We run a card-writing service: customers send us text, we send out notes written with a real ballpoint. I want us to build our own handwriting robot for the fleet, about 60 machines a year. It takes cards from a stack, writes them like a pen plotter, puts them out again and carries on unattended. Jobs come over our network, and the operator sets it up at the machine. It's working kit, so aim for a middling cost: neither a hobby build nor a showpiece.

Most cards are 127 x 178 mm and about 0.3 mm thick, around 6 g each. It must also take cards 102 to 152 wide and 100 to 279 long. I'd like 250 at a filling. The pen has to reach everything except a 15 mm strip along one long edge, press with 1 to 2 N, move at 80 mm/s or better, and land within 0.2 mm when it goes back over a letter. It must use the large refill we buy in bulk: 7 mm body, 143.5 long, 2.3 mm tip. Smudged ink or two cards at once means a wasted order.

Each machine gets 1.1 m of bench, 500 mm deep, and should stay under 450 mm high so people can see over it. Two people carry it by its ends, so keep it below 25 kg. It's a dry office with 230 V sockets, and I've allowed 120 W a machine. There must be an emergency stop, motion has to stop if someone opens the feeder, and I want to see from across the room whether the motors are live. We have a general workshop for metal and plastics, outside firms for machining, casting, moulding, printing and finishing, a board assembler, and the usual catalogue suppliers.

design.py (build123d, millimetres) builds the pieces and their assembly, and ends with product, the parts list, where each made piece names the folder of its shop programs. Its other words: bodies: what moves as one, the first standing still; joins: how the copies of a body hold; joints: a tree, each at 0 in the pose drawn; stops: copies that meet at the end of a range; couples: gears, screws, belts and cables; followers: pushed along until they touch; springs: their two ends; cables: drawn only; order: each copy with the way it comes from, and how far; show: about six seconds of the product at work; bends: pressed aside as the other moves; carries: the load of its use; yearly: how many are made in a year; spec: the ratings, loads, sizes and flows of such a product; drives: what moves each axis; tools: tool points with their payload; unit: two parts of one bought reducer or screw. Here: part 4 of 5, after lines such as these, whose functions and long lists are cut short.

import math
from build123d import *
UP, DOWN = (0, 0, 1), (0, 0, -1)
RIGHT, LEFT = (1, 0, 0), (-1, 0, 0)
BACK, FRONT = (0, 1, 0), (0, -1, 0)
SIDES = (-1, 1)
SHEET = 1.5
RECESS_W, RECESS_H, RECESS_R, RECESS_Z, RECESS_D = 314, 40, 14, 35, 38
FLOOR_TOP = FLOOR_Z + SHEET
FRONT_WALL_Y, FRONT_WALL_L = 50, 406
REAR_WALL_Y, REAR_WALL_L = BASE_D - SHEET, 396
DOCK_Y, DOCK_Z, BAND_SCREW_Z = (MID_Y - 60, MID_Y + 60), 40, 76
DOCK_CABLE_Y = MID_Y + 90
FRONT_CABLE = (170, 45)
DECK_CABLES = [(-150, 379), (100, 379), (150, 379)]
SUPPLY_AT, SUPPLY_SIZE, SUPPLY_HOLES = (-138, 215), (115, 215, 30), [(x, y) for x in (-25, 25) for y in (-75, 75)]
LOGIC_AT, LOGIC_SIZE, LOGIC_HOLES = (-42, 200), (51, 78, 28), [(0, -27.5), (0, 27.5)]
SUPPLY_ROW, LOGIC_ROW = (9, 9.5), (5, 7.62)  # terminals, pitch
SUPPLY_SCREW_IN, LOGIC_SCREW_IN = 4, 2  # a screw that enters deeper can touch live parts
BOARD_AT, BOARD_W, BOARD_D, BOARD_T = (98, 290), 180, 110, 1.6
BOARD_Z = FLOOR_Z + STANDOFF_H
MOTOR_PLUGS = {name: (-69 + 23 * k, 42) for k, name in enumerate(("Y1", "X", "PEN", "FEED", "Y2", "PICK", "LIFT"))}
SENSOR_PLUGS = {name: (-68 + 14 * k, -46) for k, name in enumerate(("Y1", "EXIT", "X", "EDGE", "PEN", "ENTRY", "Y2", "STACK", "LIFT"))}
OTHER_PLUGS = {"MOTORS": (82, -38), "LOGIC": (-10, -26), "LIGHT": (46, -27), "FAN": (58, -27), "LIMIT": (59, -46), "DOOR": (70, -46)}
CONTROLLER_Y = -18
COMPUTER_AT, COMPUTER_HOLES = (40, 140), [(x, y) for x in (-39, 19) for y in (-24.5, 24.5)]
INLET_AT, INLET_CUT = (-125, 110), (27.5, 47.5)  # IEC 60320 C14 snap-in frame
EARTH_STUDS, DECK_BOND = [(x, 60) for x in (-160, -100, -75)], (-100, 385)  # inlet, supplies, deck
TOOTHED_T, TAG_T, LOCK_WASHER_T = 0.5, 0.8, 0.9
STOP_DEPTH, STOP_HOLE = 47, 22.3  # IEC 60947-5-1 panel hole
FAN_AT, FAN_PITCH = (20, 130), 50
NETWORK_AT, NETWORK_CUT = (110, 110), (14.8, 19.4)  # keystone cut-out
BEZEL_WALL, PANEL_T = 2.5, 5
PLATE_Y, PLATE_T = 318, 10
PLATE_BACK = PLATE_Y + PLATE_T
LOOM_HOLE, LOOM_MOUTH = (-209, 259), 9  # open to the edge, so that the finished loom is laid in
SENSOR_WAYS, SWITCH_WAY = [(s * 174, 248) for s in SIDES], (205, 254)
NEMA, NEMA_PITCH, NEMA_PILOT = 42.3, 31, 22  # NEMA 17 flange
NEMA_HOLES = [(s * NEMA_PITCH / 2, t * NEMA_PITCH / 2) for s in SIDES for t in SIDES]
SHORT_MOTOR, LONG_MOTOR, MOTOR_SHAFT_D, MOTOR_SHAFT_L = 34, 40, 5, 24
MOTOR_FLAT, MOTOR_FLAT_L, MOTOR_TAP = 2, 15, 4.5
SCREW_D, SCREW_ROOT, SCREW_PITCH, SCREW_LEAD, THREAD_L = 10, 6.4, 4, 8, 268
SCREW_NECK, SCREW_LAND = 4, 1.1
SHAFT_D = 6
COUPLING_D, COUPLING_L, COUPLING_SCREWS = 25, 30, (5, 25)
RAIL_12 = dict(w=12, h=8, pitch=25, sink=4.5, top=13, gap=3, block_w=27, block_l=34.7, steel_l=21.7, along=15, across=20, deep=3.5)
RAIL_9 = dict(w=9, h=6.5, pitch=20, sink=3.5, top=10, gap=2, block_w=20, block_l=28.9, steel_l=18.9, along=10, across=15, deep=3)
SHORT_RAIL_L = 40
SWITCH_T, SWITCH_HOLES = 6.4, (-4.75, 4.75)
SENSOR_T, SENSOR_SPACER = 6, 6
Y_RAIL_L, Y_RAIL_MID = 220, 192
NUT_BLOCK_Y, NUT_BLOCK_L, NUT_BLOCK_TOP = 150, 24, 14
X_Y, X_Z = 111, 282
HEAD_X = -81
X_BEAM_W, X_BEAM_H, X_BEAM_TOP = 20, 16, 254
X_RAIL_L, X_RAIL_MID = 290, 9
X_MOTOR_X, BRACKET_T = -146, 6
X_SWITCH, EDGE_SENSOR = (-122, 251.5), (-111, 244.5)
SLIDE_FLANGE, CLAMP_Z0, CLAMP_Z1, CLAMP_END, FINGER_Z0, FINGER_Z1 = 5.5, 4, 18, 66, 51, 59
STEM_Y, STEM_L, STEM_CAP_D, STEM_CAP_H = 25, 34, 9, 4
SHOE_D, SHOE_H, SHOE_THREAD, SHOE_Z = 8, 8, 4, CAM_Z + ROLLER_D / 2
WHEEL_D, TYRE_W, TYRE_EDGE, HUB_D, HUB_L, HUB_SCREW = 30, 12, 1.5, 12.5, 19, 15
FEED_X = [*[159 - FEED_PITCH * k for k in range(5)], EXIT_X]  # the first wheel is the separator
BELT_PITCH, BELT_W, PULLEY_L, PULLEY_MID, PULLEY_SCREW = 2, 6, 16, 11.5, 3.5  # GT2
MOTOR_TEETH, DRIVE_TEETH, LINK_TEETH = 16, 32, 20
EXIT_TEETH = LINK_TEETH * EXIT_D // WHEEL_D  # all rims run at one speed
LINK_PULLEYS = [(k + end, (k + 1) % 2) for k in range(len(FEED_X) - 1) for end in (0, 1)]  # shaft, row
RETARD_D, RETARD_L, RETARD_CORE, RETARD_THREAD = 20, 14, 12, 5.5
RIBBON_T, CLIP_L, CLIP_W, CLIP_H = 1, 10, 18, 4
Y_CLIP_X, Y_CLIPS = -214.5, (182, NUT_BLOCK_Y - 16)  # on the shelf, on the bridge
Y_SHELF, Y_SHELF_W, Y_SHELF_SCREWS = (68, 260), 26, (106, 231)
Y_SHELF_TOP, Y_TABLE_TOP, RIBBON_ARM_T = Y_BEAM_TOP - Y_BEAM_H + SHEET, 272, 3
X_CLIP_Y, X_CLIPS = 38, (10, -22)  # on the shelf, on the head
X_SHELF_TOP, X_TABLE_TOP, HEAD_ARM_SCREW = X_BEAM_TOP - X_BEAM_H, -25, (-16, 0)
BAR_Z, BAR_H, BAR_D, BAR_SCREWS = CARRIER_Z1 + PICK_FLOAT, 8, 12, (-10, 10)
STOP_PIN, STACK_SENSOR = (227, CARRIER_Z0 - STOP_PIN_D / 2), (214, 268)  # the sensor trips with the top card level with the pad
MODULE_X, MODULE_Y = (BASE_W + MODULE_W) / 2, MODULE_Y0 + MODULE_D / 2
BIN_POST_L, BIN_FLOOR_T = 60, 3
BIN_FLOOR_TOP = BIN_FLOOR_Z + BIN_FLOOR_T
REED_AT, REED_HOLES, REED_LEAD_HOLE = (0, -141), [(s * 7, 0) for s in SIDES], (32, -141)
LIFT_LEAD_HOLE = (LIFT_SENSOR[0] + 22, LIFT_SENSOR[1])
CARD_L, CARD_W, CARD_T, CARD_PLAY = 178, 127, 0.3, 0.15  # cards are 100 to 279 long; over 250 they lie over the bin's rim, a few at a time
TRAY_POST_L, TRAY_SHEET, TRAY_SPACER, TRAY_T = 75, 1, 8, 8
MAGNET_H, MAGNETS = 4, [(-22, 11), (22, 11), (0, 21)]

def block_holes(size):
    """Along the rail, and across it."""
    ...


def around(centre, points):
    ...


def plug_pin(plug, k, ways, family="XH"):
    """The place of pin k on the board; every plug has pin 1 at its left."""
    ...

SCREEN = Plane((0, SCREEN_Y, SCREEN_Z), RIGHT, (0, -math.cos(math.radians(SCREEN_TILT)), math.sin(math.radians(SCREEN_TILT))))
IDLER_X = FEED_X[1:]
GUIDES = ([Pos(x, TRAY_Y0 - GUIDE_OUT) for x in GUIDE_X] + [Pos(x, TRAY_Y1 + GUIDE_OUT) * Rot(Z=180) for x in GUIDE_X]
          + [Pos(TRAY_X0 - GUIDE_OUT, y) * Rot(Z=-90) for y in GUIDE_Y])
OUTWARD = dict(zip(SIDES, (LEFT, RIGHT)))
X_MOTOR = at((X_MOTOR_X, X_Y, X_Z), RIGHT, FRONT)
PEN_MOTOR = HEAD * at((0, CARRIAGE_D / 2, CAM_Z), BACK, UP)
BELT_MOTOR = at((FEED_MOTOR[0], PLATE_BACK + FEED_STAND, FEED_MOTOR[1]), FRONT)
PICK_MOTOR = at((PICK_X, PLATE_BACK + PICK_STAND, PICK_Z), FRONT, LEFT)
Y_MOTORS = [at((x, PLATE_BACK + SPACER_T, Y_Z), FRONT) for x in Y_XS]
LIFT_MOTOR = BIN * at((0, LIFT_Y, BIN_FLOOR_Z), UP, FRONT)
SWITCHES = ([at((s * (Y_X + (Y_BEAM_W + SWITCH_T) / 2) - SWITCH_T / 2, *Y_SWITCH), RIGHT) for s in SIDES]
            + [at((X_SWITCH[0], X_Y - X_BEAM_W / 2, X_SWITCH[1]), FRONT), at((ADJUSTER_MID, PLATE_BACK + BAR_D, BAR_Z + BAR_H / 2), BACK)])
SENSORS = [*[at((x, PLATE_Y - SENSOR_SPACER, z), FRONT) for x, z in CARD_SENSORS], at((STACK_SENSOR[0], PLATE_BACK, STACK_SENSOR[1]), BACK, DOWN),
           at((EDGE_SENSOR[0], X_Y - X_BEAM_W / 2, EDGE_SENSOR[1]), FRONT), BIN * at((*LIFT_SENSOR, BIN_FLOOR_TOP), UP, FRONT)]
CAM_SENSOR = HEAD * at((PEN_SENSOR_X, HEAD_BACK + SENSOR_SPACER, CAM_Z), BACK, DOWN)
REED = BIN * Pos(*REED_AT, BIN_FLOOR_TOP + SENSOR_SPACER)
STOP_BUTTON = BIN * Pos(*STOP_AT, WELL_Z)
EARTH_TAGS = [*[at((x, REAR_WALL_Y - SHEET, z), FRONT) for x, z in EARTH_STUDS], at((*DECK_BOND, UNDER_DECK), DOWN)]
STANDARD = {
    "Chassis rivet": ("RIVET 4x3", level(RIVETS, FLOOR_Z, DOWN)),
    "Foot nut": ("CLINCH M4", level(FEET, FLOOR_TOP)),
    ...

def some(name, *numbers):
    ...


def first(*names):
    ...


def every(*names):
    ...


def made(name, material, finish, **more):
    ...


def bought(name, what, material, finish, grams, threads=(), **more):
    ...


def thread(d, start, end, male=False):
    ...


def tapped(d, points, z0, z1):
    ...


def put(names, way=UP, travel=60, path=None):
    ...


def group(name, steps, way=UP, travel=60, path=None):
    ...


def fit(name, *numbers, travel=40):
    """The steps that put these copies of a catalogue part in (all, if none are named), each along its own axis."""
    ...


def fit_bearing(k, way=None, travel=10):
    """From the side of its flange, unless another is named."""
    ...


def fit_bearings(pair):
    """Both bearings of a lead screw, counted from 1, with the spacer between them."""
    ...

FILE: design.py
def stepper(k):
    return [f"Stepper motor-{k}", f"Stepper shaft-{k}", f"Stepper case screws-{k}"]


def screw_body(k):
    return [f"Lead screw-{k}", f"Coupling-{k}", f"Coupling spider-{k}", f"Bearing lock nut-{k}", f"Bearing spacer-{k}",
            *some("Coupling set screw", k, k + 3), *some("Bearing inner ring", 2 * k - 1, 2 * k)]


def feed_body(k):
    pulleys = [n for n, (shaft, _) in enumerate(LINK_PULLEYS, 1) if shaft == k - 1]
    more = {FEEDS[0]: ["Wheel set screw-1", "Drive pulley-1", "Pulley set screw-11"], FEEDS[-1]: ["Exit spacer-1"]}
    return [SHAFTS[k], HUBS[k], TYRES[k], f"Shim ring-{k}", *some("Bearing inner ring", 2 * k + 5, 2 * k + 6),
            *[LINKS[n] for n in pulleys], *some("Pulley set screw", *pulleys), *more.get(k, [])]


def wheel_steps(k):
    """The front bearing goes onto the shaft on the bench, and into the plate by a sleeve on its flange, before the tyre is on.
    The rear one is pushed by both rings at once, with the anvil under the shaft's front end: no force passes the balls."""
    fixing = fit("Wheel set screw", travel=6) if k == 1 else []
    return [*group(f"wheel {k}", [put(SHAFTS[k]), put(HUBS[k], FRONT, 25), *fixing, fit_bearing(2 * k + 5, BACK, 50)], FRONT, 70),
            fit_bearing(2 * k + 6, BACK, 50), put(TYRES[k], FRONT, 15)]


def belt_steps(k):
    """A belt is laid round its two pulleys, and slides onto the shafts with them."""
    return [*group(f"belt {k}", [put([LINKS[2 * k - 1], LINKS[2 * k]]), {"put": [BELTS[k]], "in_place": "wound"}], BACK),
            *fit("Pulley set screw", 2 * k - 1, 2 * k, travel=8)]


def hinge(name, carrier, place, axis, **more):
    return {"name": name, "type": "hinge", "on": carrier, "moves": name, "at": tuple(place.position), "axis": axis, **more}


def slide(name, carrier, moves, place, axis, travel, **more):
    return {"name": name, "type": "slide", "on": carrier, "moves": moves, "at": tuple(place.position), "axis": axis, "range": travel, **more}


SHEET_AL, BAR_AL, STEEL, BRASS, NYLON = "aluminium 5052-H32", "aluminium 6061-T6", "steel DC01", "brass C360", "PA12"
WHITE, BLACK, BLACK_PLASTIC, ANODISED = "white paint", "#222222 paint", "#222222 plastic", "#1e1e1e anodised"
STEPPER = "NEMA 17 stepper motor 42 x 34, D shaft 5, 0.26 N m, 1.3 A, with socket"
Y_STEPPER = "NEMA 17 stepper motor 42 x 40, D shaft 5, 0.42 N m, 1.5 A, with socket"
LIFT_STEPPER = "NEMA 17 lead screw stepper motor 42 x 40, 0.42 N m, 1.7 A, Tr8 x 2, 150 long, with nut"
LEAD_SCREW = "rolled lead screw Tr10 x 8 (P4), 268 long, ends machined, with preloaded acetal flange nut"
JAW_COUPLING = "jaw coupling 25 x 30, bores 5 and 6"
FLANGED_BEARING = "flanged ball bearing F686ZZ, 6 x 13 x 5"
MICROSWITCH = "subminiature microswitch 20 x 10 with simulated roller lever and leads, 5 A"
EMERGENCY_STOP = "emergency stop button 22 mm, 40 mm head, 1 NC, 10 A"
STEM_SCREW = "thumb screw M3 x 30 with plastic head 9"
PICK_BEARING = "flanged ball bearing F6800ZZ, 10 x 19 x 5"
CAM_BEARING = "ball bearing 6701ZZ, 12 x 18 x 4"
RETARD_ROLLER = "paper separation roller 20 x 14, polyurethane, with built-in torque limiter 45 mN m"
MOTOR_THREADS = tapped(3, NEMA_HOLES, 0, -MOTOR_TAP)
FEEDS, IDLERS = range(1, len(FEED_X) + 1), range(1, len(IDLER_X) + 1)
SHAFTS = dict(enumerate(["Separator shaft-1", *some("Feed shaft", *IDLERS)], 1))
HUBS = dict(enumerate(["Wheel hub-1", *some("Feed hub", *IDLERS)], 1))
TYRES = dict(enumerate(["Tyre-1", *some("Feed tyre", 1, 2, 3, 4), "Exit tyre-1"], 1))
PICK_TYRES = some("Tyre", 2, 3, 4, 5, 6)
LINKS = dict(enumerate([*some("Link pulley", *range(1, 10)), "Exit pulley-1"], 1))
BELTS = dict(enumerate([*some("Link belt", 1, 2, 3, 4), "Exit belt-1"], 1))


def rail_unit(name, size, length, rail_grams, block_grams):
    what = f"profile rail and carriage miniature {size['w']}, standard, {length} long"
    return {**bought(name, what, "bearing steel", "ground steel", rail_grams),
            **bought(f"{name} block", what, "bearing steel", "ground steel", block_grams, tapped(3, block_holes(size), size["top"], size["top"] - size["deep"]))}


def pulley_unit(name, teeth, bore, grams):
    return bought(name, f"timing pulley GT2, {teeth} teeth, 6 mm belt, bore {bore}, hub 14", "aluminium 6061", "aluminium", grams,
                  [thread(3, (0, bore / 2, PULLEY_SCREW), (0, 7, PULLEY_SCREW))])


def standoff_unit(name, length, grams):
    return bought(name, f"aluminium hexagon standoff M4 x {length}, 8 across flats", "aluminium 6061", "aluminium", grams,
                  tapped(4, [(0, 0)], 0, 12) + tapped(4, [(0, 0)], length, length - 12))


PIECES = {
    **made("Chassis floor", STEEL, "zinc steel"),
    **made("Side wall", STEEL, "zinc steel"),
    **made("Front wall", STEEL, "zinc steel"),
    **made("Rear wall", STEEL, "zinc steel"),
    **made("Plinth", SHEET_AL, BLACK),
    **made("Band cover", SHEET_AL, WHITE),
    **made("Bezel", NYLON, BLACK_PLASTIC),
    **made("Diffuser", "acrylic", "#1eb4ff plastic"),
    **made("Recess cheek", NYLON, BLACK_PLASTIC),
    **made("Deck", BAR_AL, ANODISED),
    **made("Writing pad", "PET", "#1c1c1c plastic"),
    **made("Left post cover", NYLON, BLACK_PLASTIC),
    **made("Right post cover", NYLON, BLACK_PLASTIC),
    **made("Blue insert", "acrylic", "#9cc0f0 plastic"),
    **made("Motion board", "FR4", "green plastic"),
    **made("Rear plate", BAR_AL, ANODISED),
    **made("Fascia", SHEET_AL, "#2a2a2a paint"),
    **made("Card fence", STEEL, "blackened steel"),
    **made("Hood", SHEET_AL, BLACK),
    **made("Hood back", SHEET_AL, BLACK),
    **made("Motor spacer", BAR_AL, ANODISED),
    **made("Post block", BAR_AL, ANODISED),
    **made("Y beam", BAR_AL, ANODISED),
    **made("Nut housing", BAR_AL, ANODISED),
    **made("Left arm", BAR_AL, ANODISED),
    **made("Right arm", BAR_AL, ANODISED),
    **made("X beam", BAR_AL, "#7c7d80 anodised"),
    **made("Motor bracket", BAR_AL, ANODISED),
    **made("Carriage", BAR_AL, ANODISED),
    **made("Head cover", NYLON, BLACK_PLASTIC),
    **made("Head plate", BAR_AL, ANODISED),
    **made("Pen slide", BAR_AL, ANODISED, threads=tapped(3, [(0, STEM_Y)], FINGER_Z1, FINGER_Z0)),
    **made("Pen cam", BRASS, "brass"),
    **made("Pen holder", BRASS, "brass"),
    **made("Wheel hub", BAR_AL, "aluminium"),
    **made("Tyre", "rubber EPDM", "black rubber"),
    **made("Feed shaft", "steel C45", "blackened steel"),
    **made("Feed motor bracket", SHEET_AL, "aluminium"),
    **made("Idler", "acetal (POM)", "white plastic"),
    **made("Idler wire", "stainless spring steel 301", "stainless steel"),
    **made("Pick carrier", BAR_AL, ANODISED),
    **made("Separator shaft", "steel C45", "blackened steel"),
    **made("Pick spindle", BAR_AL, "aluminium"),
    **made("Adjuster bar", BAR_AL, ANODISED),
    **made("Pick spring", "stainless steel 304", "stainless steel"),
    **made("Spring cap", BRASS, "brass"),
    **made("Module belly", SHEET_AL, BLACK),
    **made("Module end", SHEET_AL, BLACK),
    **made("Dock end", SHEET_AL, BLACK),
    **made("Bin shell", SHEET_AL, WHITE),
    **made("Bin door", NYLON, BLACK_PLASTIC),
    **made("Bin floor", SHEET_AL, WHITE),
    **made("Stack wall", SHEET_AL, WHITE),
    **made("Ramp strip", "PET", "white plastic"),
    **made("Back wall", SHEET_AL, WHITE),
    **made("Lift lid", SHEET_AL, WHITE),
    **made("Lift rod", "hardened shaft steel", "ground steel"),
    **made("Lift carriage", BAR_AL, ANODISED),
    **made("Lift arm", SHEET_AL, WHITE),
    **made("Platform", SHEET_AL, WHITE),
    **made("Stop shelf", SHEET_AL, WHITE),
    **made("Width guide", SHEET_AL, WHITE),
    **made("Tray cover", STEEL, WHITE),
    **made("Tray plate", "ABS", "white plastic"),
    **made("Stack guide", SHEET_AL, WHITE),
    **made("Lift gusset", SHEET_AL, WHITE),
    **made("Bin end cover", "ABS", BLACK_PLASTIC),
    **made("Retard leaf", "stainless spring steel 301", "stainless steel"),
    **made("Exit tyre", "rubber EPDM", "black rubber"),
    **made("Service panel", SHEET_AL, "aluminium"),
    **made("Y ribbon shelf", SHEET_AL, BLACK),
    **made("X ribbon shelf", SHEET_AL, BLACK),
    **made("Bridge ribbon arm", NYLON, BLACK_PLASTIC),
    **made("Head ribbon arm", NYLON, BLACK_PLASTIC),

    **made("Feed hub", BAR_AL, "aluminium"),
    **made("Feed tyre", "rubber EPDM", "black rubber"),
    **made("Bearing spacer", "steel C45", "ground steel"),
    **made("Follower shoe", "stainless steel 303", "stainless steel", threads=tapped(3, [(0, 0)], SHOE_H, SHOE_H - SHOE_THREAD)),
    **bought("Touch display", "5 inch HDMI touch display 800 x 480, 5 V 2 W", "glass", "#303030 plastic", 125),
    **bought("Light strip", "blue LED strip 24 V 3 W, 300 long, self-adhesive", "PET", "blue plastic", 6),
    **bought("Base foot", "rubber foot 20 x 10, screw hole M4, 9 kg", "rubber", "black rubber", 3),
    **bought("Power supply", "cased switch-mode supply, 230 V to 24 V 200 W, 8.8 A", "aluminium", "aluminium", 660, tapped(4, SUPPLY_HOLES, 0, SUPPLY_SCREW_IN)),
    **bought("Logic supply", "cased switch-mode supply, 230 V to 5 V 25 W, 5 A", "aluminium", "aluminium", 170, tapped(3, LOGIC_HOLES, 0, LOGIC_SCREW_IN)),
    **bought("Computer", "single-board computer 85 x 56 with heat sink, 5 V 5 W", "FR4", "green plastic", 50),
    **bought("Mains inlet", "IEC appliance inlet with switch and fuse, C14, 10 A, snap-in, 1.5 mm", "PA6 V0", "black plastic", 29),
    **bought("Earth tag", "ring terminal M4", "copper", "tin", 0.6),
    **bought("Toothed washer", "serrated lock washer M4, DIN 6798 A, 4.3 x 8 x 0.5", "spring steel", "zinc steel", 0.15),
    **bought("Lock washer", "spring lock washer M4, DIN 127 B, 4.1 x 7.6 x 0.9", "spring steel", "zinc steel", 0.2),
    **bought("Network socket", "RJ45 keystone coupler, snap-in", "ABS V0", "black plastic", 8),
    **bought("Stop button", EMERGENCY_STOP, "PA6", "red plastic", 30, [thread(22, (0, 0, 0), (0, 0, -12), True)]),
    **bought("Stop button nut", EMERGENCY_STOP, "PA6", "black plastic", 2, [thread(22, (0, 0, 0), (0, 0, 6))]),
    **bought("Stop button contacts", EMERGENCY_STOP, "PA6", "black plastic", 10),
    **bought("Fan", "axial fan 60 x 60 x 25, 24 V 2 W, 38 m3/h", "PBT-GF30", "black plastic", 64),
    **bought("Wall grommet", "rubber grommet for an 18 mm hole, 1.5 mm panel", "rubber", "black rubber", 1),
    **bought("Deck grommet", "rubber grommet for a 22 mm hole, 4 mm panel", "rubber", "black rubber", 1.6),
    **bought("Loom grommet", "slit rubber sleeve grommet for a 12 mm hole, 10 long", "rubber", "black rubber", 1.1),
    **bought("Ribbon clip", "self-adhesive flat cable clip, 16 wide", "PA6", "black plastic", 0.6),
    **bought("Bin grommet", "rubber grommet for an 18 mm hole, 3 mm panel", "rubber", "black rubber", 1.2),
    **bought("Stepper motor", STEPPER, "laminated steel", BLACK, 210, MOTOR_THREADS),
    **bought("Stepper shaft", STEPPER, "stainless steel 303", "ground steel", 8.5),
    **bought("Stepper case screws", STEPPER, "steel", "zinc steel", 1),
    **bought("Y stepper motor", Y_STEPPER, "laminated steel", BLACK, 270, MOTOR_THREADS),
    **bought("Y stepper shaft", Y_STEPPER, "stainless steel 303", "ground steel", 9.5),
    **bought("Lift motor", LIFT_STEPPER, "laminated steel", BLACK, 270, MOTOR_THREADS),
    **bought("Lift lead screw", LIFT_STEPPER, "stainless steel 304", "stainless steel", 61),
    **bought("Lift nut", LIFT_STEPPER, "brass", "brass", 12),
    **bought("Motor plug", "JST PH plug, 6 ways, keyed", "PA6", "white plastic", 0.5),
    **bought("Coupling", JAW_COUPLING, "aluminium 6061", "aluminium", 30, [thread(4, (0, 2.5, z), (0, COUPLING_D / 2, z)) for z in COUPLING_SCREWS]),
    **bought("Coupling spider", JAW_COUPLING, "TPU", "#d2382a plastic", 3),
    **bought("Lead screw", LEAD_SCREW, "stainless steel 304", "stainless steel", 125, [thread(6, (0, 0, THREAD_L + SCREW_NECK + 11), (0, 0, THREAD_L + SCREW_NECK + 19.5), True)]),
    **bought("Lead nut", LEAD_SCREW, "acetal (POM)", "black plastic", 5),
    **bought("Bearing outer ring", FLANGED_BEARING, "bearing steel", "ground steel", 2),
    **bought("Bearing inner ring", FLANGED_BEARING, "bearing steel", "ground steel", 1),
    **bought("Pick bearing outer ring", PICK_BEARING, "bearing steel", "ground steel", 4),
    **bought("Pick bearing inner ring", PICK_BEARING, "bearing steel", "ground steel", 2),
    **bought("Cam bearing outer ring", CAM_BEARING, "bearing steel", "ground steel", 2),
    **bought("Cam bearing inner ring", CAM_BEARING, "bearing steel", "ground steel", 1.2),
    **rail_unit("Y rail", RAIL_12, Y_RAIL_L, 143, 34),
    **rail_unit("X rail", RAIL_12, X_RAIL_L, 192, 34),
    **rail_unit("Short rail", RAIL_9, SHORT_RAIL_L, 15, 16),
    **bought("Buffer", "rubber buffer 10 x 10, screw hole M3", "rubber", "black rubber", 0.7),
    **bought("Y buffer", "rubber buffer sleeve 4.8 x 10 x 12, 70 Shore A", "rubber NBR", "black rubber", 0.9),
    **bought("Home switch", MICROSWITCH, "PBT-GF30", "black plastic", 2),
    **bought("Home switch lever", MICROSWITCH, "stainless spring steel 301", "stainless steel", 0.4, flexible=True),
    **bought("Optical sensor", "fixed-focus reflective optical sensor 5 V, range 1 to 16 mm, open collector, 11 x 10 x 6, with lead", "PC", "black plastic", 1),
    **bought("Cam sensor", "Hall effect sensor 5 V, open collector, 11 x 10 x 6, with lead", "PC", "black plastic", 1),
    **bought("Door switch", "flange-mount reed switch 23 x 14 x 6, normally open, 0.5 A, with lead", "PA6", "black plastic", 3),
    **bought("Retard core", RETARD_ROLLER, "steel", "steel", 6, tapped(3, [(0, 0)], -RETARD_L / 2, RETARD_THREAD - RETARD_L / 2) + tapped(3, [(0, 0)], RETARD_L / 2, RETARD_L / 2 - RETARD_THREAD)),
    **bought("Retard roller", RETARD_ROLLER, "TPU", "grey rubber", 4),
    **bought("Pen insert", "large ballpoint refill, 7 x 143.5", "PP", "#f0f0f0 plastic", 6),
    **bought("Thumb screw", "knurled thumb screw M4 x 8, head 16", "steel", "blackened steel", 5, [thread(4, (0, 0, 0), (0, 0, -8), True)]),
    **bought("Follower stem", STEM_SCREW, "steel", "#b0483c paint", 2.2, [thread(3, (0, 0, 0), (0, 0, STEM_L - STEM_CAP_H), True)]),
    **bought("Stem cap", STEM_SCREW, "PA6", "black plastic", 0.3),
    **bought("Shim ring", "shim ring 6 x 8 x 1", "steel", "steel", 0.2),
    **pulley_unit("Drive pulley", DRIVE_TEETH, SHAFT_D, 10),
    **pulley_unit("Link pulley", LINK_TEETH, SHAFT_D, 5),
    **pulley_unit("Exit pulley", EXIT_TEETH, SHAFT_D, 4),
    **pulley_unit("Motor pulley", MOTOR_TEETH, MOTOR_SHAFT_D, 4),
    **bought("Drive belt", "timing belt GT2, 6 wide, endless, 158 long", "rubber", "black rubber", 1.2, flexible=True),
    **bought("Link belt", "timing belt GT2, 6 wide, endless, 192 long", "rubber", "black rubber", 1.5, flexible=True),
    **bought("Exit belt", "timing belt GT2, 6 wide, endless, 166 long", "rubber", "black rubber", 1.3, flexible=True),
    **bought("Exit spacer", "aluminium spacer 6.2 x 10 x 16", "aluminium 6061", "aluminium", 2.1),
    **bought("Lift bush", "sintered bronze bush 10 x 14 x 10", "sintered bronze", "brass", 5),
    **standoff_unit("Bin standoff", BIN_POST_L, 8),
    **standoff_unit("Tray standoff", TRAY_POST_L, 10),
    **bought("Tray spacer", "aluminium spacer 4.3 x 10 x 8", "aluminium 6061", "aluminium", 1.4),
    **bought("Sensor spacer", "nylon spacer 3.2 x 6 x 6", "PA6", "black plastic", 0.15),
    **bought("Fence spacer", "aluminium spacer 3.2 x 6 x 3", "aluminium 6061", "aluminium", 0.16),
    **bought("Card", "note card 127 x 178", "card", "white paint", 6, prop=True, flexible=True),
    **{name: {"bought": catalogue} for name, (catalogue, _) in STANDARD.items()},
}
for name in ("Fascia screw", "Fence screw", "Hood screw", "Deck screw", "Motor screw", "Arm screw", "Head screw", "Guide magnet"):
    PIECES[name]["finish"] = "blackened steel"
for name in ("Adjuster screw", "Earth screw", "Band screw"):
    PIECES[name]["finish"] = "zinc steel"

# What is set by hand (pen holder, follower stem, adjusters, width guide, tray guides) stands in its body as set
BODIES = {
    "frame": [],
    "bridge": [*first("X beam", "Left arm", "Right arm", "X rail", "Motor bracket", "Stepper motor", "Stepper case screws", "Motor plug"),
               *some("Nut housing", 1, 2), *some("Y rail block", 1, 2), *some("Lead nut", 1, 2), *some("Bearing outer ring", 5, 6),
               *some("Buffer", 1, 2), *some("Buffer screw", 1, 2), "Home switch-3", "Home switch lever-3", *some("Switch screw", 5, 6),
               "Optical sensor-4", "Sensor screw-2", *some("Nut flange screw", 1, 2, 3, 4), *some("Motor screw", 1, 2, 3, 4),
               *first("X ribbon shelf", "Bridge ribbon arm"), *some("Ribbon clip", 2, 3),
               *every("X beam screw", "X beam dowel", "Bracket screw", "Arm screw", "Arm dowel", "X rail screw", "Nut block screw", "X shelf screw", "Bridge ribbon screw")],
    "head": [*first("Carriage", "X rail block", "Head cover", "Head plate", "Short rail"), "Lead nut-3", "Stepper motor-2", "Stepper case screws-2",
             "Motor plug-2", "Cam sensor-1", "Sensor spacer-3", "Long sensor screw-3", *some("Nut flange screw", 5, 6), *some("Motor screw", 5, 6, 7, 8),
             "Head ribbon arm-1", "Ribbon clip-4", *some("Short rail screw", 1, 2), *every("Carriage screw", "Head screw", "Pen stop pin", "Head ribbon screw")],
    "pen": [*first("Pen slide", "Short rail block", "Follower stem", "Follower shoe", "Stem cap", "Pen holder", "Pen insert", "Thumb screw"),
            *every("Pen slide screw", "Pen set screw", "Stem lock nut")],
    "pen cam": ["Stepper shaft-2", *first("Pen cam", "Cam set screw", "Cam magnet", "Cam bearing inner ring")],
    "cam roller": ["Cam bearing outer ring-1"],
    "left y screw": ["Y stepper shaft-1", *screw_body(1)],
    "right y screw": ["Y stepper shaft-2", *screw_body(2)],
    "x screw": ["Stepper shaft-1", *screw_body(3)],
    "feed motor": ["Stepper shaft-3", "Motor pulley-1", "Pulley set screw-12"],
    **{f"feed {k}": feed_body(k) for k in FEEDS},
    **{f"idler {k}": [f"Idler-{k}"] for k in IDLERS},
    "retard roller": ["Retard roller-1"],
    "pick carrier": ["Pick carrier-1", "Short rail block-2", "Stepper motor-4", "Stepper case screws-4", "Motor plug-4",
                     *some("Pick bearing outer ring", 1, 2), *every("Pick motor screw", "Pick carrier screw")],
    "pick roller": ["Stepper shaft-4", *first("Pick spindle", "Spindle set screw"), *some("Pick bearing inner ring", 1, 2), *PICK_TYRES],
    "platform": [*first("Lift carriage", "Lift arm", "Platform", "Platform nut", "Width guide", "Lift nut"), "Thumb screw-2",
                 *some("Lift bush", 1, 2, 3, 4), *every("Lift nut screw", "Lift arm screw, thread lock")],
    "lift screw": ["Lift lead screw-1"],
    "door": first("Bin door", "Door magnet"),
    "card": ["Card-1"],
}

JOINS = [
    *[[nut, "Chassis floor-1", "press"] for nut in every("Foot nut", "Board standoff", "Computer standoff")],
    *[[f"Deck nut-{2 * k + n}", wall, "press"] for k, wall in enumerate(("Side wall-1", "Side wall-2", "Front wall-1", "Rear wall-1")) for n in (1, 2)],
    *[[f"{nut}-{k + 1}", f"Side wall-{k // count + 1}", "press"] for nut, count in (("Dock nut", 4), ("Band nut", 2)) for k in range(2 * count)],
    *[[nut, "Rear wall-1", "press"] for nut in some("Band nut", *range(5, 11)) + every("Earth nut", "Panel nut")],
    *[[nut, "Lift lid-1", "press"] for nut in every("Lid nut")], ["Platform nut-1", "Platform-1", "press"],
    ["Mains inlet-1", "Rear wall-1", "snap"], ["Network socket-1", "Service panel-1", "snap"],
    ["Light strip-1", "Front wall-1", "glue"], ["Writing pad-1", "Deck-1", "glue"], ["Ramp strip-1", "Stack wall-1", "glue"],
    *[[f"Ribbon clip-{k}", base, "glue"] for k, base in enumerate(first("Y ribbon shelf", "Bridge ribbon arm", "X ribbon shelf", "Head ribbon arm"), 1)],
    *[[f"Blue insert-{k}", cover, "glue"] for k, cover in enumerate(first("Left post cover", "Right post cover", "Hood", "Hood"), 1)],
    *[[f"Motor plug-{k}", motor, "press"] for k, motor in enumerate([*some("Stepper motor", 1, 2, 3, 4), *some("Y stepper motor", 1, 2), "Lift motor-1"], 1)],  # friction locks
    *[[f"Bearing outer ring-{2 * k + n}", housing, "press"] for k, housing in enumerate(["Post block-1", "Post block-2", "Right arm-1"] + ["Rear plate-1"] * len(FEEDS)) for n in (1, 2)],
    # The inner rings are a push fit, and are held between a shoulder and a lock nut, or a hub and a pulley
    *[[f"Bearing inner ring-{2 * k + n}", shaft, "press"] for k, shaft in enumerate([*some("Lead screw", 1, 2, 3), *SHAFTS.values()]) for n in (1, 2)],
    *[[f"Pick bearing {ring} ring-{k}", seat, "press"] for ring, seat in (("outer", "Pick carrier-1"), ("inner", "Pick spindle-1")) for k in (1, 2)],
    ["Cam bearing inner ring-1", "Pen cam-1", "press"], *[[HUBS[k], SHAFTS[k], "press"] for k in FEEDS[1:]],
    *[[TYRES[k], HUBS[k], "glue"] for k in FEEDS], *[[tyre, "Pick spindle-1", "glue"] for tyre in PICK_TYRES],
    ["Cam magnet-1", "Pen cam-1", "glue"], ["Door magnet-1", "Bin door-1", "glue"], ["Bin end cover-1", "Bin shell-1", "glue"],
    *[[dowel, "Rear plate-1", "press"] for dowel in some("Y beam dowel", 1, 2, 3, 4) + every("Spacer dowel")],
    *[[f"Y beam dowel-{2 * k + n}", f"Post block-{k}", "press"] for k in (1, 2) for n in (3, 4)],
    *[[f"{dowel}-{2 * k + n}", arm, "press"] for dowel in ("X beam dowel", "Arm dowel") for k, arm in enumerate(first("Left arm", "Right arm")) for n in (1, 2)],
    ["Stop pin-1", "Rear plate-1", "press"], ["Pen stop pin-1", "Head plate-1", "press"],
    *[[f"Y stop pin-{k}", other, "press"] for k in (1, 2, 3, 4) for other in (f"Y beam-{(k + 1) // 2}", f"Y buffer-{k}")],
    *[[f"Lift bush-{k}", "Lift carriage-1", "press"] for k in (1, 2, 3, 4)],
    # TIG, dressed before powder coating; the platform is spot welded
    ["Hood back-1", "Hood-1", "weld"], ["Bin floor-1", "Bin shell-1", "weld"], ["Stack wall-1", "Bin floor-1", "weld"], ["Stack wall-1", "Bin shell-1", "weld"],
    ["Platform-1", "Lift arm-1", "weld"], ["Stop shelf-1", "Bin shell-1", "weld"], ["Lift gusset-1", "Bin floor-1", "weld"], ["Lift gusset-1", "Bin shell-1", "weld"],
    *[[f"{end}-{k}", f"Module belly-{k}", "weld"] for end in ("Module end", "Dock end") for k in (1, 2)],
    *[[f"Module foot-{k}", f"Module belly-{(k + 3) // 4}", "glue"] for k in range(1, 9)],
    ["Lift bumper-1", "Bin floor-1", "glue"], ["Lift bumper-2", "Lift lid-1", "glue"],
    *[[magnet, f"Stack guide-{k // len(MAGNETS) + 1}", "glue"] for k, magnet in enumerate(every("Guide magnet"))],
    *[[magnet, "Tray cover-1", "magnet"] for magnet in every("Guide magnet")],
]

EARTH_STACK = ("Toothed washer", "Earth tag", "Lock washer")

CHASSIS_STEPS = [
    put("Chassis floor-1"), *fit("Foot nut"), *fit("Board standoff"), *fit("Computer standoff"),
    *[step for k in (1, 2) for step in group(f"side wall {k}", [
        put(f"Side wall-{k}"), *[step for nut in ("Deck nut", "Band nut") for step in fit(nut, 2 * k - 1, 2 * k)], *fit("Dock nut", *range(4 * k - 3, 4 * k + 1))])],
    *group("front wall", [put("Front wall-1"), *fit("Deck nut", 5, 6), put("Light strip-1", FRONT), put("Wall grommet-2", FRONT, 10)]),
    *group("rear wall", [
        put("Rear wall-1"), *fit("Deck nut", 7, 8), *fit("Band nut", *range(5, 11)), *fit("Earth nut"), *fit("Panel nut"),
        *[put(some(name, 1, 2, 3), FRONT) for name in EARTH_STACK], *fit("Earth screw", 1, 2, 3), put("Mains inlet-1", BACK)]),
    *fit("Chassis rivet"), put("Wall grommet-1", RIGHT, 10),
    put(some("Base foot", 1, 2, 3, 4), DOWN), *fit("Foot screw"),
    put(first("Power supply", "Logic supply", "Motion board", "Computer"), UP, 220),
    *fit("Supply washer"), *fit("Supply screw"), *fit("Logic supply washer"), *fit("Logic supply screw"), *fit("Board screw"), *fit("Computer screw"),
    put("Diffuser-1", FRONT), put(some("Recess cheek", 1, 2), FRONT), *fit("Cheek screw"),
    put("Plinth-1", DOWN, 70), put("Band cover-1", UP, 160), *fit("Band screw"),
    *group("screen", [put("Bezel-1"), put("Touch display-1", tuple(-SCREEN.z_dir)), *fit("Display screw")], FRONT), *fit("Bezel screw"),
]

MODULE_STEPS = [
    *[step for k, s in enumerate(SIDES, 1) for step in group(f"module plinth {k}", [
        put(f"Module belly-{k}"), put([f"Module end-{k}", f"Dock end-{k}"]), put(some("Module foot", *range(4 * k - 3, 4 * k + 1)), DOWN),
        put(some(("Tray standoff", "Bin standoff")[k - 1], 1, 2, 3, 4)), *fit("Belly screw", *range(4 * k - 3, 4 * k + 1))], OUTWARD[s])],
    *fit("Dock washer"), *fit("Dock screw"),
    put("Tray cover-1"), put(some("Tray spacer", 1, 2, 3, 4)), put("Tray plate-1"), *fit("Tray screw"),
    *[step for k in range(1, len(GUIDES) + 1) for step in group(f"guide {k}", [put(f"Stack guide-{k}"), put(some("Guide magnet", 3 * k - 2, 3 * k - 1, 3 * k), DOWN)])],
    *group("feeder", [
        put("Bin floor-1"), put("Bin shell-1"), put("Stack wall-1", LEFT), put("Lift gusset-1", UP, 160), put("Stop shelf-1"),
        put(some("Bin grommet", 1, 2), UP, 10), put("Lift bumper-1", UP, 160),
        put("Stop button-1"), *[put(name, path=[(0, 0, -30), (-80, 0, 0), (0, 0, 120)]) for name in first("Stop button nut", "Stop button contacts")],
        put(some("Sensor spacer", 4, 5), UP, 160), put("Door switch-1", UP, 160), *fit("Long sensor screw", 4, 5),
        put(first("Lift motor", "Lift lead screw"), DOWN, 160), *fit("Lift motor screw"), put("Motor plug-7", LEFT, 10),
        *group("lift", [
            put("Lift carriage-1"), put(some("Lift bush", 1, 2), DOWN), put(some("Lift bush", 3, 4)),
            *group("platform", [put("Lift arm-1"), put("Platform-1"), *fit("Platform nut")]), *fit("Lift arm screw, thread lock")], UP, 160),
        put(some("Lift rod", 1, 2), UP, 160), *fit("Lift rod screw", 1, 2), put("Lift nut-1", UP, 140), *fit("Lift nut screw"),
        put("Optical sensor-5", UP, 160), *fit("Sensor screw", 3), put("Back wall-1", UP, 160), *fit("Back wall screw"),
        *group("lid", [put("Lift lid-1"), *fit("Lid nut"), put("Lift bumper-2", DOWN)]), *fit("Lift rod screw", 3, 4), *fit("Lid screw")], UP, 200),
    *fit("Bin screw"), put("Bin end cover-1", RIGHT), put("Width guide-1", UP, 130), put("Thumb screw-2", UP, 130), put("Card-1", UP, 130),
]

REAR_STEPS = [
    put("Rear plate-1"), *fit("Stop pin"), *fit("Spacer dowel"), *fit("Y beam dowel", 1, 2, 3, 4),
    *[step for k in (1, 2) for step in group(f"y drive {k}", [
        put([f"Y stepper motor-{k}", f"Y stepper shaft-{k}"]), put(f"Motor spacer-{k}", FRONT), put([f"Coupling-{k}", f"Coupling spider-{k}"], FRONT),
        *fit("Coupling set screw", k + 3)], BACK)],
    *fit("Y motor screw"), put("Fascia-1", FRONT), *fit("Fascia screw"), put("Loom grommet-1", FRONT, 20),
    put(some("Fence spacer", 1, 2, 3), FRONT), put("Card fence-1", FRONT), *fit("Fence screw"),
    put(some("Sensor spacer", 1, 2), FRONT), put(some("Optical sensor", 1, 2), FRONT), *fit("Long sensor screw", 1, 2), put("Optical sensor-3", BACK), *fit("Sensor screw", 1),
    *[step for k in FEEDS for step in (*wheel_steps(k), put(f"Shim ring-{k}", BACK))], put("Exit spacer-1", BACK),
    *belt_steps(2), *belt_steps(4), put("Drive pulley-1", BACK), *fit("Pulley set screw", 11, travel=8),
    *group("feed drive", [put("Feed motor bracket-1"), put(stepper(3), BACK), *fit("Feed motor screw"), put("Motor pulley-1", FRONT), *fit("Pulley set screw", 12, travel=8)], BACK),
    {"put": ["Drive belt-1"], "in_place": "wound"},  # endless: it comes in on the motor's pulley, and is hooked on while the bracket is loose
    *fit("Feed bracket screw"), *belt_steps(1), *belt_steps(3), *belt_steps(5),
    put("Short rail-2", BACK), *fit("Short rail screw", 3, 4), put("Short rail block-2"),
    *group("pick unit", [
        put("Pick carrier-1"), *group("pick spindle", [put("Pick spindle-1"), put(first("Pick bearing outer ring", "Pick bearing inner ring"), BACK, 30)], FRONT),
        put(["Pick bearing outer ring-2", "Pick bearing inner ring-2"], BACK, 15),  # by both rings, with the anvil under the spindle's tip
        put(stepper(4), BACK), *fit("Pick motor screw"), *fit("Spindle set screw")], BACK, 260),
    *fit("Pick carrier screw"), put(some("Pick spring", 1, 2)), put(some("Spring cap", 1, 2)), put("Adjuster bar-1"), *fit("Adjuster bar screw"),
    put(["Home switch-4", "Home switch lever-4"], BACK), *fit("Switch screw", 7, 8), *[put(tyre, FRONT, 220) for tyre in PICK_TYRES[::-1]],
    put(some("Motor plug", 3, 5, 6), DOWN, 10), put("Motor plug-4", UP, 10),
    *[step for k in (1, 2) for step in group(f"y beam {k}", [
        put(f"Y beam-{k}"), put(f"Y rail-{k}"), *fit("Y rail screw", *range(9 * k - 8, 9 * k + 1)), put(f"Y rail block-{k}", FRONT, 150),
        *fit("Y stop pin", 2 * k - 1, 2 * k), put(some("Y buffer", 2 * k - 1, 2 * k)),
        put([f"Home switch-{k}", f"Home switch lever-{k}"], OUTWARD[SIDES[k - 1]]), *fit("Switch screw", 2 * k - 1, 2 * k)], FRONT)],
    *fit("Y beam screw", 1, 2, 3, 4), put("Y ribbon shelf-1", LEFT), *fit("Y shelf screw"), put("Ribbon clip-1"),
]

HEAD_STEPS = [
    put("Head plate-1"), *fit("Pen stop pin"), put(stepper(2), FRONT), *fit("Motor screw", 5, 6, 7, 8), put("Motor plug-2", LEFT, 10),
    *group("cam", [put("Pen cam-1"), put(first("Cam bearing outer ring", "Cam bearing inner ring"), FRONT, 10), *fit("Cam magnet")], BACK), *fit("Cam set screw"),
    put("Sensor spacer-3", BACK), put("Cam sensor-1", BACK), *fit("Long sensor screw", 3),
    put("Short rail-1", BACK), *fit("Short rail screw", 1, 2), put("Short rail block-1", DOWN),
    *group("slide", [put("Pen slide-1"), *group("follower", [put(first("Follower stem", "Stem cap")), put("Stem lock nut-1", DOWN)]), put("Follower shoe-1", DOWN)], BACK),
    *fit("Pen slide screw"),
]

BRIDGE_STEPS = [
    put("X beam-1"), put("X rail-1"), *fit("X rail screw"), put("X rail block-1", RIGHT, 280),
    put(some("Buffer", 1, 2), BACK), *fit("Buffer screw"),
    *group("x drive", [put("Motor bracket-1"), put(stepper(1), LEFT), *fit("Motor screw", 1, 2, 3, 4), put("Motor plug-1"),
                       put(["Coupling-3", "Coupling spider-3"], RIGHT), *fit("Coupling set screw", 6)]),
    *fit("Bracket screw"),
    *group("carriage", [put("Carriage-1"), put(["Lead screw-3", "Lead nut-3"], RIGHT), *fit("Nut flange screw", 5, 6)], path=[(15, 0, 0), (0, 0, 60)]),
    *fit("Carriage screw"), *fit("Coupling set screw", 3),
    *group("right arm", [put("Right arm-1"), *fit_bearings(3), *fit("X beam dowel", 3, 4)], RIGHT), *group("left arm", [put("Left arm-1"), *fit("X beam dowel", 1, 2)], LEFT),
    *fit("X beam screw"), *fit("Bearing lock nut", 3),
    *group("head", HEAD_STEPS, UP, 80), put("Head cover-1", FRONT), *fit("Head screw"),
    put(["Home switch-3", "Home switch lever-3"], FRONT), *fit("Switch screw", 5, 6), put("Optical sensor-4", FRONT), *fit("Sensor screw", 2),
    put("X ribbon shelf-1", DOWN), *fit("X shelf screw"), put("Head ribbon arm-1", BACK), *fit("Head ribbon screw"), put("Ribbon clip-3"), put("Ribbon clip-4", path=[(0, 0, 3), (0, 40, 0)]),
]

GANTRY_STEPS = [
    put("Deck-1"), put(some("Deck grommet", 1, 2, 3)), put("Writing pad-1"), *[put(f"{name}-4", DOWN) for name in EARTH_STACK], *fit("Earth screw", 4),
    *group("retard", [put("Retard leaf-1"), put(first("Retard core", "Retard roller")), *fit("Retard screw")], DOWN), *fit("Leaf screw"),
    *[step for k in IDLERS for step in group(f"idler {k}", [put(f"Idler wire-{k}"), put(f"Idler-{k}", BACK)], DOWN)], *fit("Idler washer"), *fit("Idler screw"),
    *group("rear plate", REAR_STEPS), *fit("Rear plate screw"),
    *[step for k in (1, 2) for step in group(f"y screw {k}", [
        put(f"Nut housing-{k}"), put([f"Lead screw-{k}", f"Lead nut-{k}"], FRONT, 190), *fit("Nut flange screw", 2 * k - 1, 2 * k)], path=[(0, -15, 0), (0, 0, 60)])],
    *fit("Nut block screw", 1, 2, 3, 4), *fit("Coupling set screw", 1, 2),
    *[step for k in (1, 2) for step in group(f"post {k}", [put(f"Post block-{k}"), *fit_bearings(k), *fit("Y beam dowel", 2 * k + 3, 2 * k + 4)], FRONT)],
    *fit("Y beam screw", 5, 6, 7, 8), *fit("Post block screw", 1, 2), *fit("Bearing lock nut", 1, 2),
    *group("bridge", BRIDGE_STEPS, UP, 90), *fit("Arm dowel"), *fit("Arm screw"),
    # The bridge gauges the rails: the right nut housing is tightened with it at the back, the right post with it at the front.
    *fit("Nut block screw", 5, 6, 7, 8), *fit("Post block screw", 3, 4),
    put(first("Left post cover", "Right post cover"), UP, 100), *fit("Post cover screw"),
]

CLOSING_STEPS = [
    *fit("Deck screw", travel=130), put("Bridge ribbon arm-1", LEFT), *fit("Bridge ribbon screw"), put("Ribbon clip-2"),
    put("Ramp strip-1", path=[(0, 0, 6), (-5, 0, 0), (0, 0, 40)]),  # gauged from the pad as it is glued: its crest stands 0.4 higher
    *group("hood", [put("Hood-1"), put("Hood back-1", BACK)], UP, 110), *fit("Hood screw"), *fit("Adjuster screw"),
    put(some("Blue insert", 1, 2, 3, 4)), *group("door", [put("Bin door-1"), *fit("Door magnet")], UP, 140),
    *group("service panel", [put("Service panel-1"), put("Network socket-1", BACK), put("Fan-1", FRONT), *fit("Fan screw"), *fit("Fan nut")], BACK), *fit("Panel screw"),
    *group("pen", [put("Pen holder-1"), put("Pen insert-1", UP, 100), *fit("Pen set screw")], UP, 150), put("Thumb screw-1", LEFT, 15),
]

# Cables
MOTOR_LEAD, SIGNAL_LEAD, HDMI, WIRE, CORE = 3, 1.8, 4, 2.4, 1.2
PLUG_TOP = BOARD_Z + BOARD_T + 7


def run(d, body, points, radius=None):
    """Stations along straight runs through the points, with each corner rounded to the radius, or to four diameters."""
    points = [Vector(p) for p in points]
    ways = [(b - a).normalized() for a, b in zip(points, points[1:])]
    stations = [(points[0], ways[0])]
    for corner, a, b in zip(points[1:], ways, ways[1:]):
        cut = (radius or 4 * d) * math.tan(math.radians(a.get_angle(b)) / 2)
        stations += [(corner - a * cut, a), (corner + b * cut, b)]
    return [[body, [round(v, 2) for v in p], [round(v, 3) for v in way]] for p, way in (*stations, (points[-1], ways[-1]))]


def cable(d, *runs, finish="black rubber"):
    return {"d": d, "finish": finish, "through": [station for stretch in runs for station in run(d, *stretch)]}


def fixed(d, *points, finish="black rubber"):
    return cable(d, ("frame", points), finish=finish)


def from_plug(plug, z):
    x, y = around(BOARD_AT, [plug])[0]
    return [(x, y, PLUG_TOP), (x, y, z)]


def riser(plug, grommet, u, v, z):
    """From a plug on the board, through a grommet of the deck, up to z in the rear housing."""
    x, y = around(DECK_CABLES[grommet], [(u, v)])[0]
    return [*from_plug(plug, 110), (x, y, 195), (x, y, z)]


def plug_end(motor, length, out=0):
    return tuple((motor * Pos(0, -NEMA / 2 - 5 - out, 4.5 - length)).position)


def terminal(centre, size, row, k, z=FLOOR_TOP + 14):
    ways, pitch = row
    return centre[0] + pitch * (k - (ways + 1) / 2), centre[1] + size[1] / 2 - 8, z


def from_supply(k, z):
    """Terminals 1 to 3 are L, N and earth, 4 to 6 are 0 V, 7 to 9 are 24 V."""
    return [terminal(SUPPLY_AT, SUPPLY_SIZE, SUPPLY_ROW, k), terminal(SUPPLY_AT, SUPPLY_SIZE, SUPPLY_ROW, k, z)]


def from_logic(k, z):
    """Terminals 1 to 3 are L, N and earth, 4 is 0 V, 5 is 5 V."""
    return [terminal(LOGIC_AT, LOGIC_SIZE, LOGIC_ROW, k), terminal(LOGIC_AT, LOGIC_SIZE, LOGIC_ROW, k, z)]


def to_rear(point, depth, u=0, v=0):
    """The last run to a terminal that stands so deep inside the rear wall."""
    return [(point[0] + u, REAR_WALL_Y - y, point[1] + v) for y in (depth + 30, depth)]


def from_computer(x, y, z, way):
    start = Vector(COMPUTER_AT[0] + x, COMPUTER_AT[1] + y, BOARD_Z + BOARD_T + z)
    return [start, start + Vector(way) * 28]


def to_display(u):
    return [SCREEN.from_local_coords((u, -14, -BEZEL_WALL - PANEL_T - BOARD_T - z)) for z in (60, 6)]


RED, BROWN, BLUE, GREEN = "red plastic", "brown plastic", "blue plastic", "green plastic"
SWITCH_CORES = [(2, 1, RED), (3, -1, "black rubber")]  # pin (signal, ground), side, colour
X_PLUG, PEN_PLUG = plug_end(X_MOTOR, SHORT_MOTOR), plug_end(PEN_MOTOR, SHORT_MOTOR)
BUNDLE = [(2 * math.cos(k * math.pi / 4), 2 * math.sin(k * math.pi / 4)) for k in range(8)]
LANES = [1.8 * k - 7.5 for k in range(8)]  # from a clip's middle
CROSSING_X, CROSSING_Y = -151, NUT_BLOCK_Y + 21.5  # behind the left nut housing


def to_tag(k):
    return [(EARTH_TAGS[k] * Pos(0, y, z)).position for y, z in ((40, 12.5), (14, TOOTHED_T + 1.5))]


def loop(body, start, way, height):
    start, ahead, up = Vector(start), Vector(way) * height / 2, Vector(UP) * height
    return body, [start, start + ahead, start + ahead + up, start + up], height / 2 - 0.5


def to_bridge(k, plug, *onward):
    """The runs of one flat lead from its plug, through the rear plate and the Y loop, to the bridge and on from there."""
    (u, v), lane, low, high = BUNDLE[k], Y_CLIP_X + LANES[k], Y_SHELF_TOP + CLIP_H / 2, Y_TABLE_TOP + CLIP_H / 2
    bush = [(LOOM_HOLE[0] + u, y, LOOM_HOLE[1] + v) for y in (PLATE_BACK + 30, PLATE_Y - 15)]
    return [("frame", [*riser(plug, 0, 3 + u, 3 + v, LOOM_HOLE[1] + v), *bush, (lane, Y_SHELF[1], low), (lane, Y_CLIPS[0] - CLIP_L, low)]),
            loop("frame", (lane, 103, low), FRONT, high - low),
            ("bridge", [(lane, Y_CLIPS[1] - CLIP_L, high), *[(x, CROSSING_Y + LANES[k], high) for x in (lane, CROSSING_X + LANES[k])], *onward])]


def to_beam(k, plug, z, *end, finish="black rubber"):
    """On over or under the X beam, at the height z, to its front."""
    return cable(RIBBON_T, *to_bridge(k, plug, (CROSSING_X + LANES[k], X_Y + 34, z), *end), finish=finish)


def to_feeder(u, v, hole, z):
    """Through the dock, under the bin's floor, and up through one of its grommets to z."""
    x, y = MODULE_X + hole[0] + u, MODULE_Y + hole[1] + v
    return [*[(reach, DOCK_CABLE_Y + u, DOCK_Z + v) for reach in (200, 250)], (280, 280 + u, DOCK_Z + v), (x, 280 + u, DOCK_Z + v), (x, y, DOCK_Z + v), (x, y, z)]


def to_stop(s):
    return [*to_feeder(2 * s, -3.5, LIFT_LEAD_HOLE, 90), *[(STOP_BUTTON * Pos(13 * s, 0, -STOP_DEPTH - z)).position for z in (20, 0)]]


def to_switch(k, s, end):
    """The last run of a core into one end of a microswitch."""
    return [(SWITCHES[k] * Pos(end * x, s + 2, SWITCH_T / 2)).position for x in (16, 9.9)]


def to_head(k, plug, *end):
    """On along the X shelf, folded back through its clip, and through the X loop."""
    lane, low, high = X_Y + X_CLIP_Y + LANES[k], X_SHELF_TOP + CLIP_H / 2, X_Z + X_TABLE_TOP + CLIP_H / 2
    beside, fold, rise = lane - CLIP_W + 2, X_CLIPS[0] + CLIP_L + LANES[k], HEAD_X + X_CLIPS[1] + 9
    return cable(RIBBON_T, *to_bridge(k, plug, (CROSSING_X + LANES[k], beside, low), (fold, beside, low), (fold, lane, low), (X_CLIPS[0] - CLIP_L, lane, low)),
                 loop("bridge", (HEAD_X - 30, lane, low), LEFT, high - low),
                 ("head", [(HEAD_X + X_CLIPS[1] - CLIP_L / 2, lane, high), (rise, lane, high), (rise, lane, high + 10),
                           (end[0][0], lane, X_Z + 10), (end[0][0], lane, end[0][2]), *end]))


CABLES = [
    # mains and earth
    *[fixed(WIRE, *from_supply(k, 70), *to_rear(INLET_AT, 32, u, v), finish=colour) for k, u, v, colour in ((1, -7, -15, BROWN), (2, 7, -15, BLUE))],
    *[fixed(WIRE, *start, *to_tag(tag), finish=GREEN) for start, tag in (
        ([*to_rear(INLET_AT, 32, 0, -11)[::-1], (EARTH_STUDS[0][0], REAR_WALL_Y - 62, INLET_AT[1])], 0), (from_supply(3, 85), 1), (to_tag(3)[::-1], 2))],
    *[fixed(WIRE, *from_supply(k, 48 + 4 * k), *from_logic(k, 48 + 4 * k)[::-1], finish=colour) for k, colour in enumerate((BROWN, BLUE, GREEN), 1)],
    # 24 V: through the stop button to pin 1 of the board's inlet, and back from pin 2
    fixed(WIRE, *from_supply(7, 120), (170, DOCK_CABLE_Y - 2, 120), *to_stop(-1), finish=RED),
    fixed(WIRE, *from_plug(plug_pin(OTHER_PLUGS["MOTORS"], 1, 2, "VH"), 60), (180, DOCK_CABLE_Y + 2, 50), *to_stop(1), finish=RED),
    fixed(WIRE, *from_supply(4, 68), *from_plug(plug_pin(OTHER_PLUGS["MOTORS"], 2, 2, "VH"), 68)[::-1]),
    *[fixed(SIGNAL_LEAD, *from_plug(plug_pin(OTHER_PLUGS["FAN"], k, 2, "EH"), 85), *to_rear(FAN_AT, 25, u, -28.5), finish=colour) for k, u, colour in ((1, -14, RED), (2, -11, "black rubber"))],
    fixed(MOTOR_LEAD, *from_plug(OTHER_PLUGS["LIGHT"], FRONT_CABLE[1]), (FRONT_CABLE[0], 120, FRONT_CABLE[1]), (FRONT_CABLE[0] + 8, 60, FRONT_CABLE[1]),
          (FRONT_CABLE[0] - 5, 45, FRONT_CABLE[1]), (150, FRONT_WALL_Y - 2, RECESS_Z + 3)),
    # 5 V, data and network
    *[fixed(SIGNAL_LEAD, *from_logic(k, 64), *from_plug(plug_pin(OTHER_PLUGS["LOGIC"], pin, 2, "PH"), 60)[::-1], finish=colour) for k, pin, colour in ((5, 1, RED), (4, 2, "black rubber"))],
    *[fixed(SIGNAL_LEAD, *from_logic(k, 48), (-30, 83 + u, 48), *from_computer(-31 - u, -29, 1.6, FRONT)[::-1], finish=colour) for k, u, colour in ((4, -1, "black rubber"), (5, 1, RED))],
    fixed(HDMI, *from_computer(-16.5, -29, 1.6, FRONT), (23, 83, 60), (10, 115, 100), *to_display(10)),
    fixed(MOTOR_LEAD, *from_computer(45, -19, 12, RIGHT), (113, 121, 100), *to_display(30)),
    fixed(MOTOR_LEAD, *from_computer(45, -1, 12, RIGHT), (113, 200, 25), (-5, 215, 25), (-5, 248, 25), (-45, 246, 25),
          *[(x, BOARD_AT[1] + CONTROLLER_Y, 25) for x in (-45, BOARD_AT[0] - BOARD_W / 2)]),
    fixed(5, *from_computer(45, 18, 7, RIGHT), (113, 158, 150), (110, 300, 150), *to_rear(NETWORK_AT, 28 - SHEET), finish="grey plastic"),
    # motors in the rear housing
    *[fixed(MOTOR_LEAD, *riser(MOTOR_PLUGS[name], grommet, 5 * s, -3, 243), plug_end(motor, LONG_MOTOR, 20), plug_end(motor, LONG_MOTOR))
      for name, grommet, s, motor in zip(("Y1", "Y2"), (0, 2), SIDES, Y_MOTORS)],

    fixed(MOTOR_LEAD, *riser(MOTOR_PLUGS["FEED"], 1, 4, 2, 230), plug_end(BELT_MOTOR, SHORT_MOTOR, 9), plug_end(BELT_MOTOR, SHORT_MOTOR)),
    cable(MOTOR_LEAD, ("frame", [*riser(MOTOR_PLUGS["PICK"], 2, 2, 6, 285), (200, 387, 285)]),
          ("pick carrier", [plug_end(PICK_MOTOR, SHORT_MOTOR, 3), plug_end(PICK_MOTOR, SHORT_MOTOR)])),
    # switches and sensors on the rear plate
    *[fixed(CORE, *riser(plug_pin(SENSOR_PLUGS[name], pin, 3), 2 * k, s, -6, z + s), (x, PLATE_BACK + 28, z + s), (x, PLATE_Y - 3, z + s), *to_switch(k, s, 1), finish=colour)
      for k, (name, (x, z)) in enumerate((("Y1", (LOOM_HOLE[0] + 3, LOOM_HOLE[1])), ("Y2", SWITCH_WAY))) for pin, s, colour in SWITCH_CORES],
    *[fixed(CORE, *riser(plug_pin(OTHER_PLUGS["LIMIT"], pin, 2, "XA"), 2, s, 0, 255), (216 + s, 365, 255), (216 + s, PLATE_BACK + BAR_D + SWITCH_T / 2, BAR_Z + 2 - s), *to_switch(3, s, -1), finish=colour)
      for pin, (_, s, colour) in enumerate(SWITCH_CORES, 1)],
    *[fixed(SIGNAL_LEAD, *riser(SENSOR_PLUGS[name], grommet, -6, 2, z + 2), (x, 366, z + 2), (x, PLATE_Y - SENSOR_SPACER - SENSOR_T / 2, z + 2),
            (sensor * Pos(-4 * s, 3.4, SENSOR_T / 2)).position) for name, grommet, s, (x, z), sensor in zip(("EXIT", "ENTRY"), (0, 2), SIDES, SENSOR_WAYS, SENSORS)],
    fixed(SIGNAL_LEAD, *riser(SENSOR_PLUGS["STACK"], 2, 6, 2, 233), (STACK_SENSOR[0], 360, 233), (STACK_SENSOR[0], PLATE_BACK + 3, 240), (STACK_SENSOR[0], PLATE_BACK + 3, STACK_SENSOR[1] - 5.5)),
    # feeder
    fixed(MOTOR_LEAD, *from_plug(MOTOR_PLUGS["LIFT"], 50), (200, DOCK_CABLE_Y + 2, DOCK_Z), (260, DOCK_CABLE_Y + 2, DOCK_Z), plug_end(LIFT_MOTOR, LONG_MOTOR, 45), plug_end(LIFT_MOTOR, LONG_MOTOR)),
    fixed(SIGNAL_LEAD, *from_plug(SENSOR_PLUGS["LIFT"], 50), *to_feeder(-3, 0, LIFT_LEAD_HOLE, BIN_FLOOR_TOP + 10), (SENSORS[-1] * Pos(0, 3.4, 5)).position),
    fixed(SIGNAL_LEAD, *from_plug(OTHER_PLUGS["DOOR"], 50), *to_feeder(-2, 3, REED_LEAD_HOLE, REED.position.Z + 3), (REED * Pos(11.5, 0, 3)).position),
    # flat leads to the bridge and the head, with a pair for each motor coil
    *[cable(RIBBON_T, *to_bridge(k, plug_pin(MOTOR_PLUGS["X"], 2.5 + s, 4), (CROSSING_X + LANES[k], X_Y + 28, X_PLUG[2] + 4.5),
                                 *[(X_PLUG[0], X_Y + 4 - 2 * s, X_PLUG[2] + z) for z in (4.5, 0)])) for k, s in enumerate(SIDES)],
    *[to_beam(pin, plug_pin(SENSOR_PLUGS["X"], pin, 3), X_BEAM_TOP + 2 + s, *[(X_MOTOR_X + BRACKET_T + 2, X_Y + y, X_BEAM_TOP + 2 + s) for y in (20, -13)],
              (X_SWITCH[0] - 9.9, X_Y - 13, X_BEAM_TOP + 2 + s), finish=colour) for pin, s, colour in SWITCH_CORES],
    to_beam(4, SENSOR_PLUGS["EDGE"], X_SHELF_TOP - 3, *[(EDGE_SENSOR[0] - 10, X_Y - 13, z) for z in (X_SHELF_TOP - 3, EDGE_SENSOR[1])], (SENSORS[3] * Pos(-5.5, 0, 3)).position),
    *[to_head(k, plug_pin(MOTOR_PLUGS["PEN"], 2.5 + s, 4), *[(PEN_PLUG[0] - x, PEN_PLUG[1], PEN_PLUG[2] + s) for x in (4.5, 0)]) for k, s in enumerate(SIDES, 5)],
    to_head(7, SENSOR_PLUGS["PEN"], *[tuple((CAM_SENSOR * Pos(0, y, SENSOR_T / 2)).position) for y in (10, 3.4)]),
]

CARD_PICKED, CARD_PLACED, CARD_OUT = 110, 300, 625
PEN_DOWN, PEN_UP = -28.5, 0


def card_move(travel, seconds):
    """The card moves as far as the wheels' rims do; the pick roller stops once the card has left it."""
    turn = 360 / (math.pi * WHEEL_D)
    return {"move": {"card": travel, "pick roller": round(min(travel, CARD_L - 13) * turn), "feed 1": round(travel * turn)}, "seconds": seconds, "steady": True}


def stroke(points):
    """The pen travels to the first point, comes down, draws through the others and lifts."""
    moves = [{"move": {"x": x, "y": y}, "seconds": 0.16, "steady": True} for x, y in points]
    return [{**moves[0], "seconds": 0.9, "steady": False}, {"move": {"pen cam": PEN_DOWN}, "seconds": 0.12}, *moves[1:], {"move": {"pen cam": PEN_UP}, "seconds": 0.12}]


product = {
    "name": "Handwriting pen plotter robot with card feeder",
    "yearly": 60,
    "pieces": PIECES,
    "bodies": BODIES,
    "joins": JOINS,
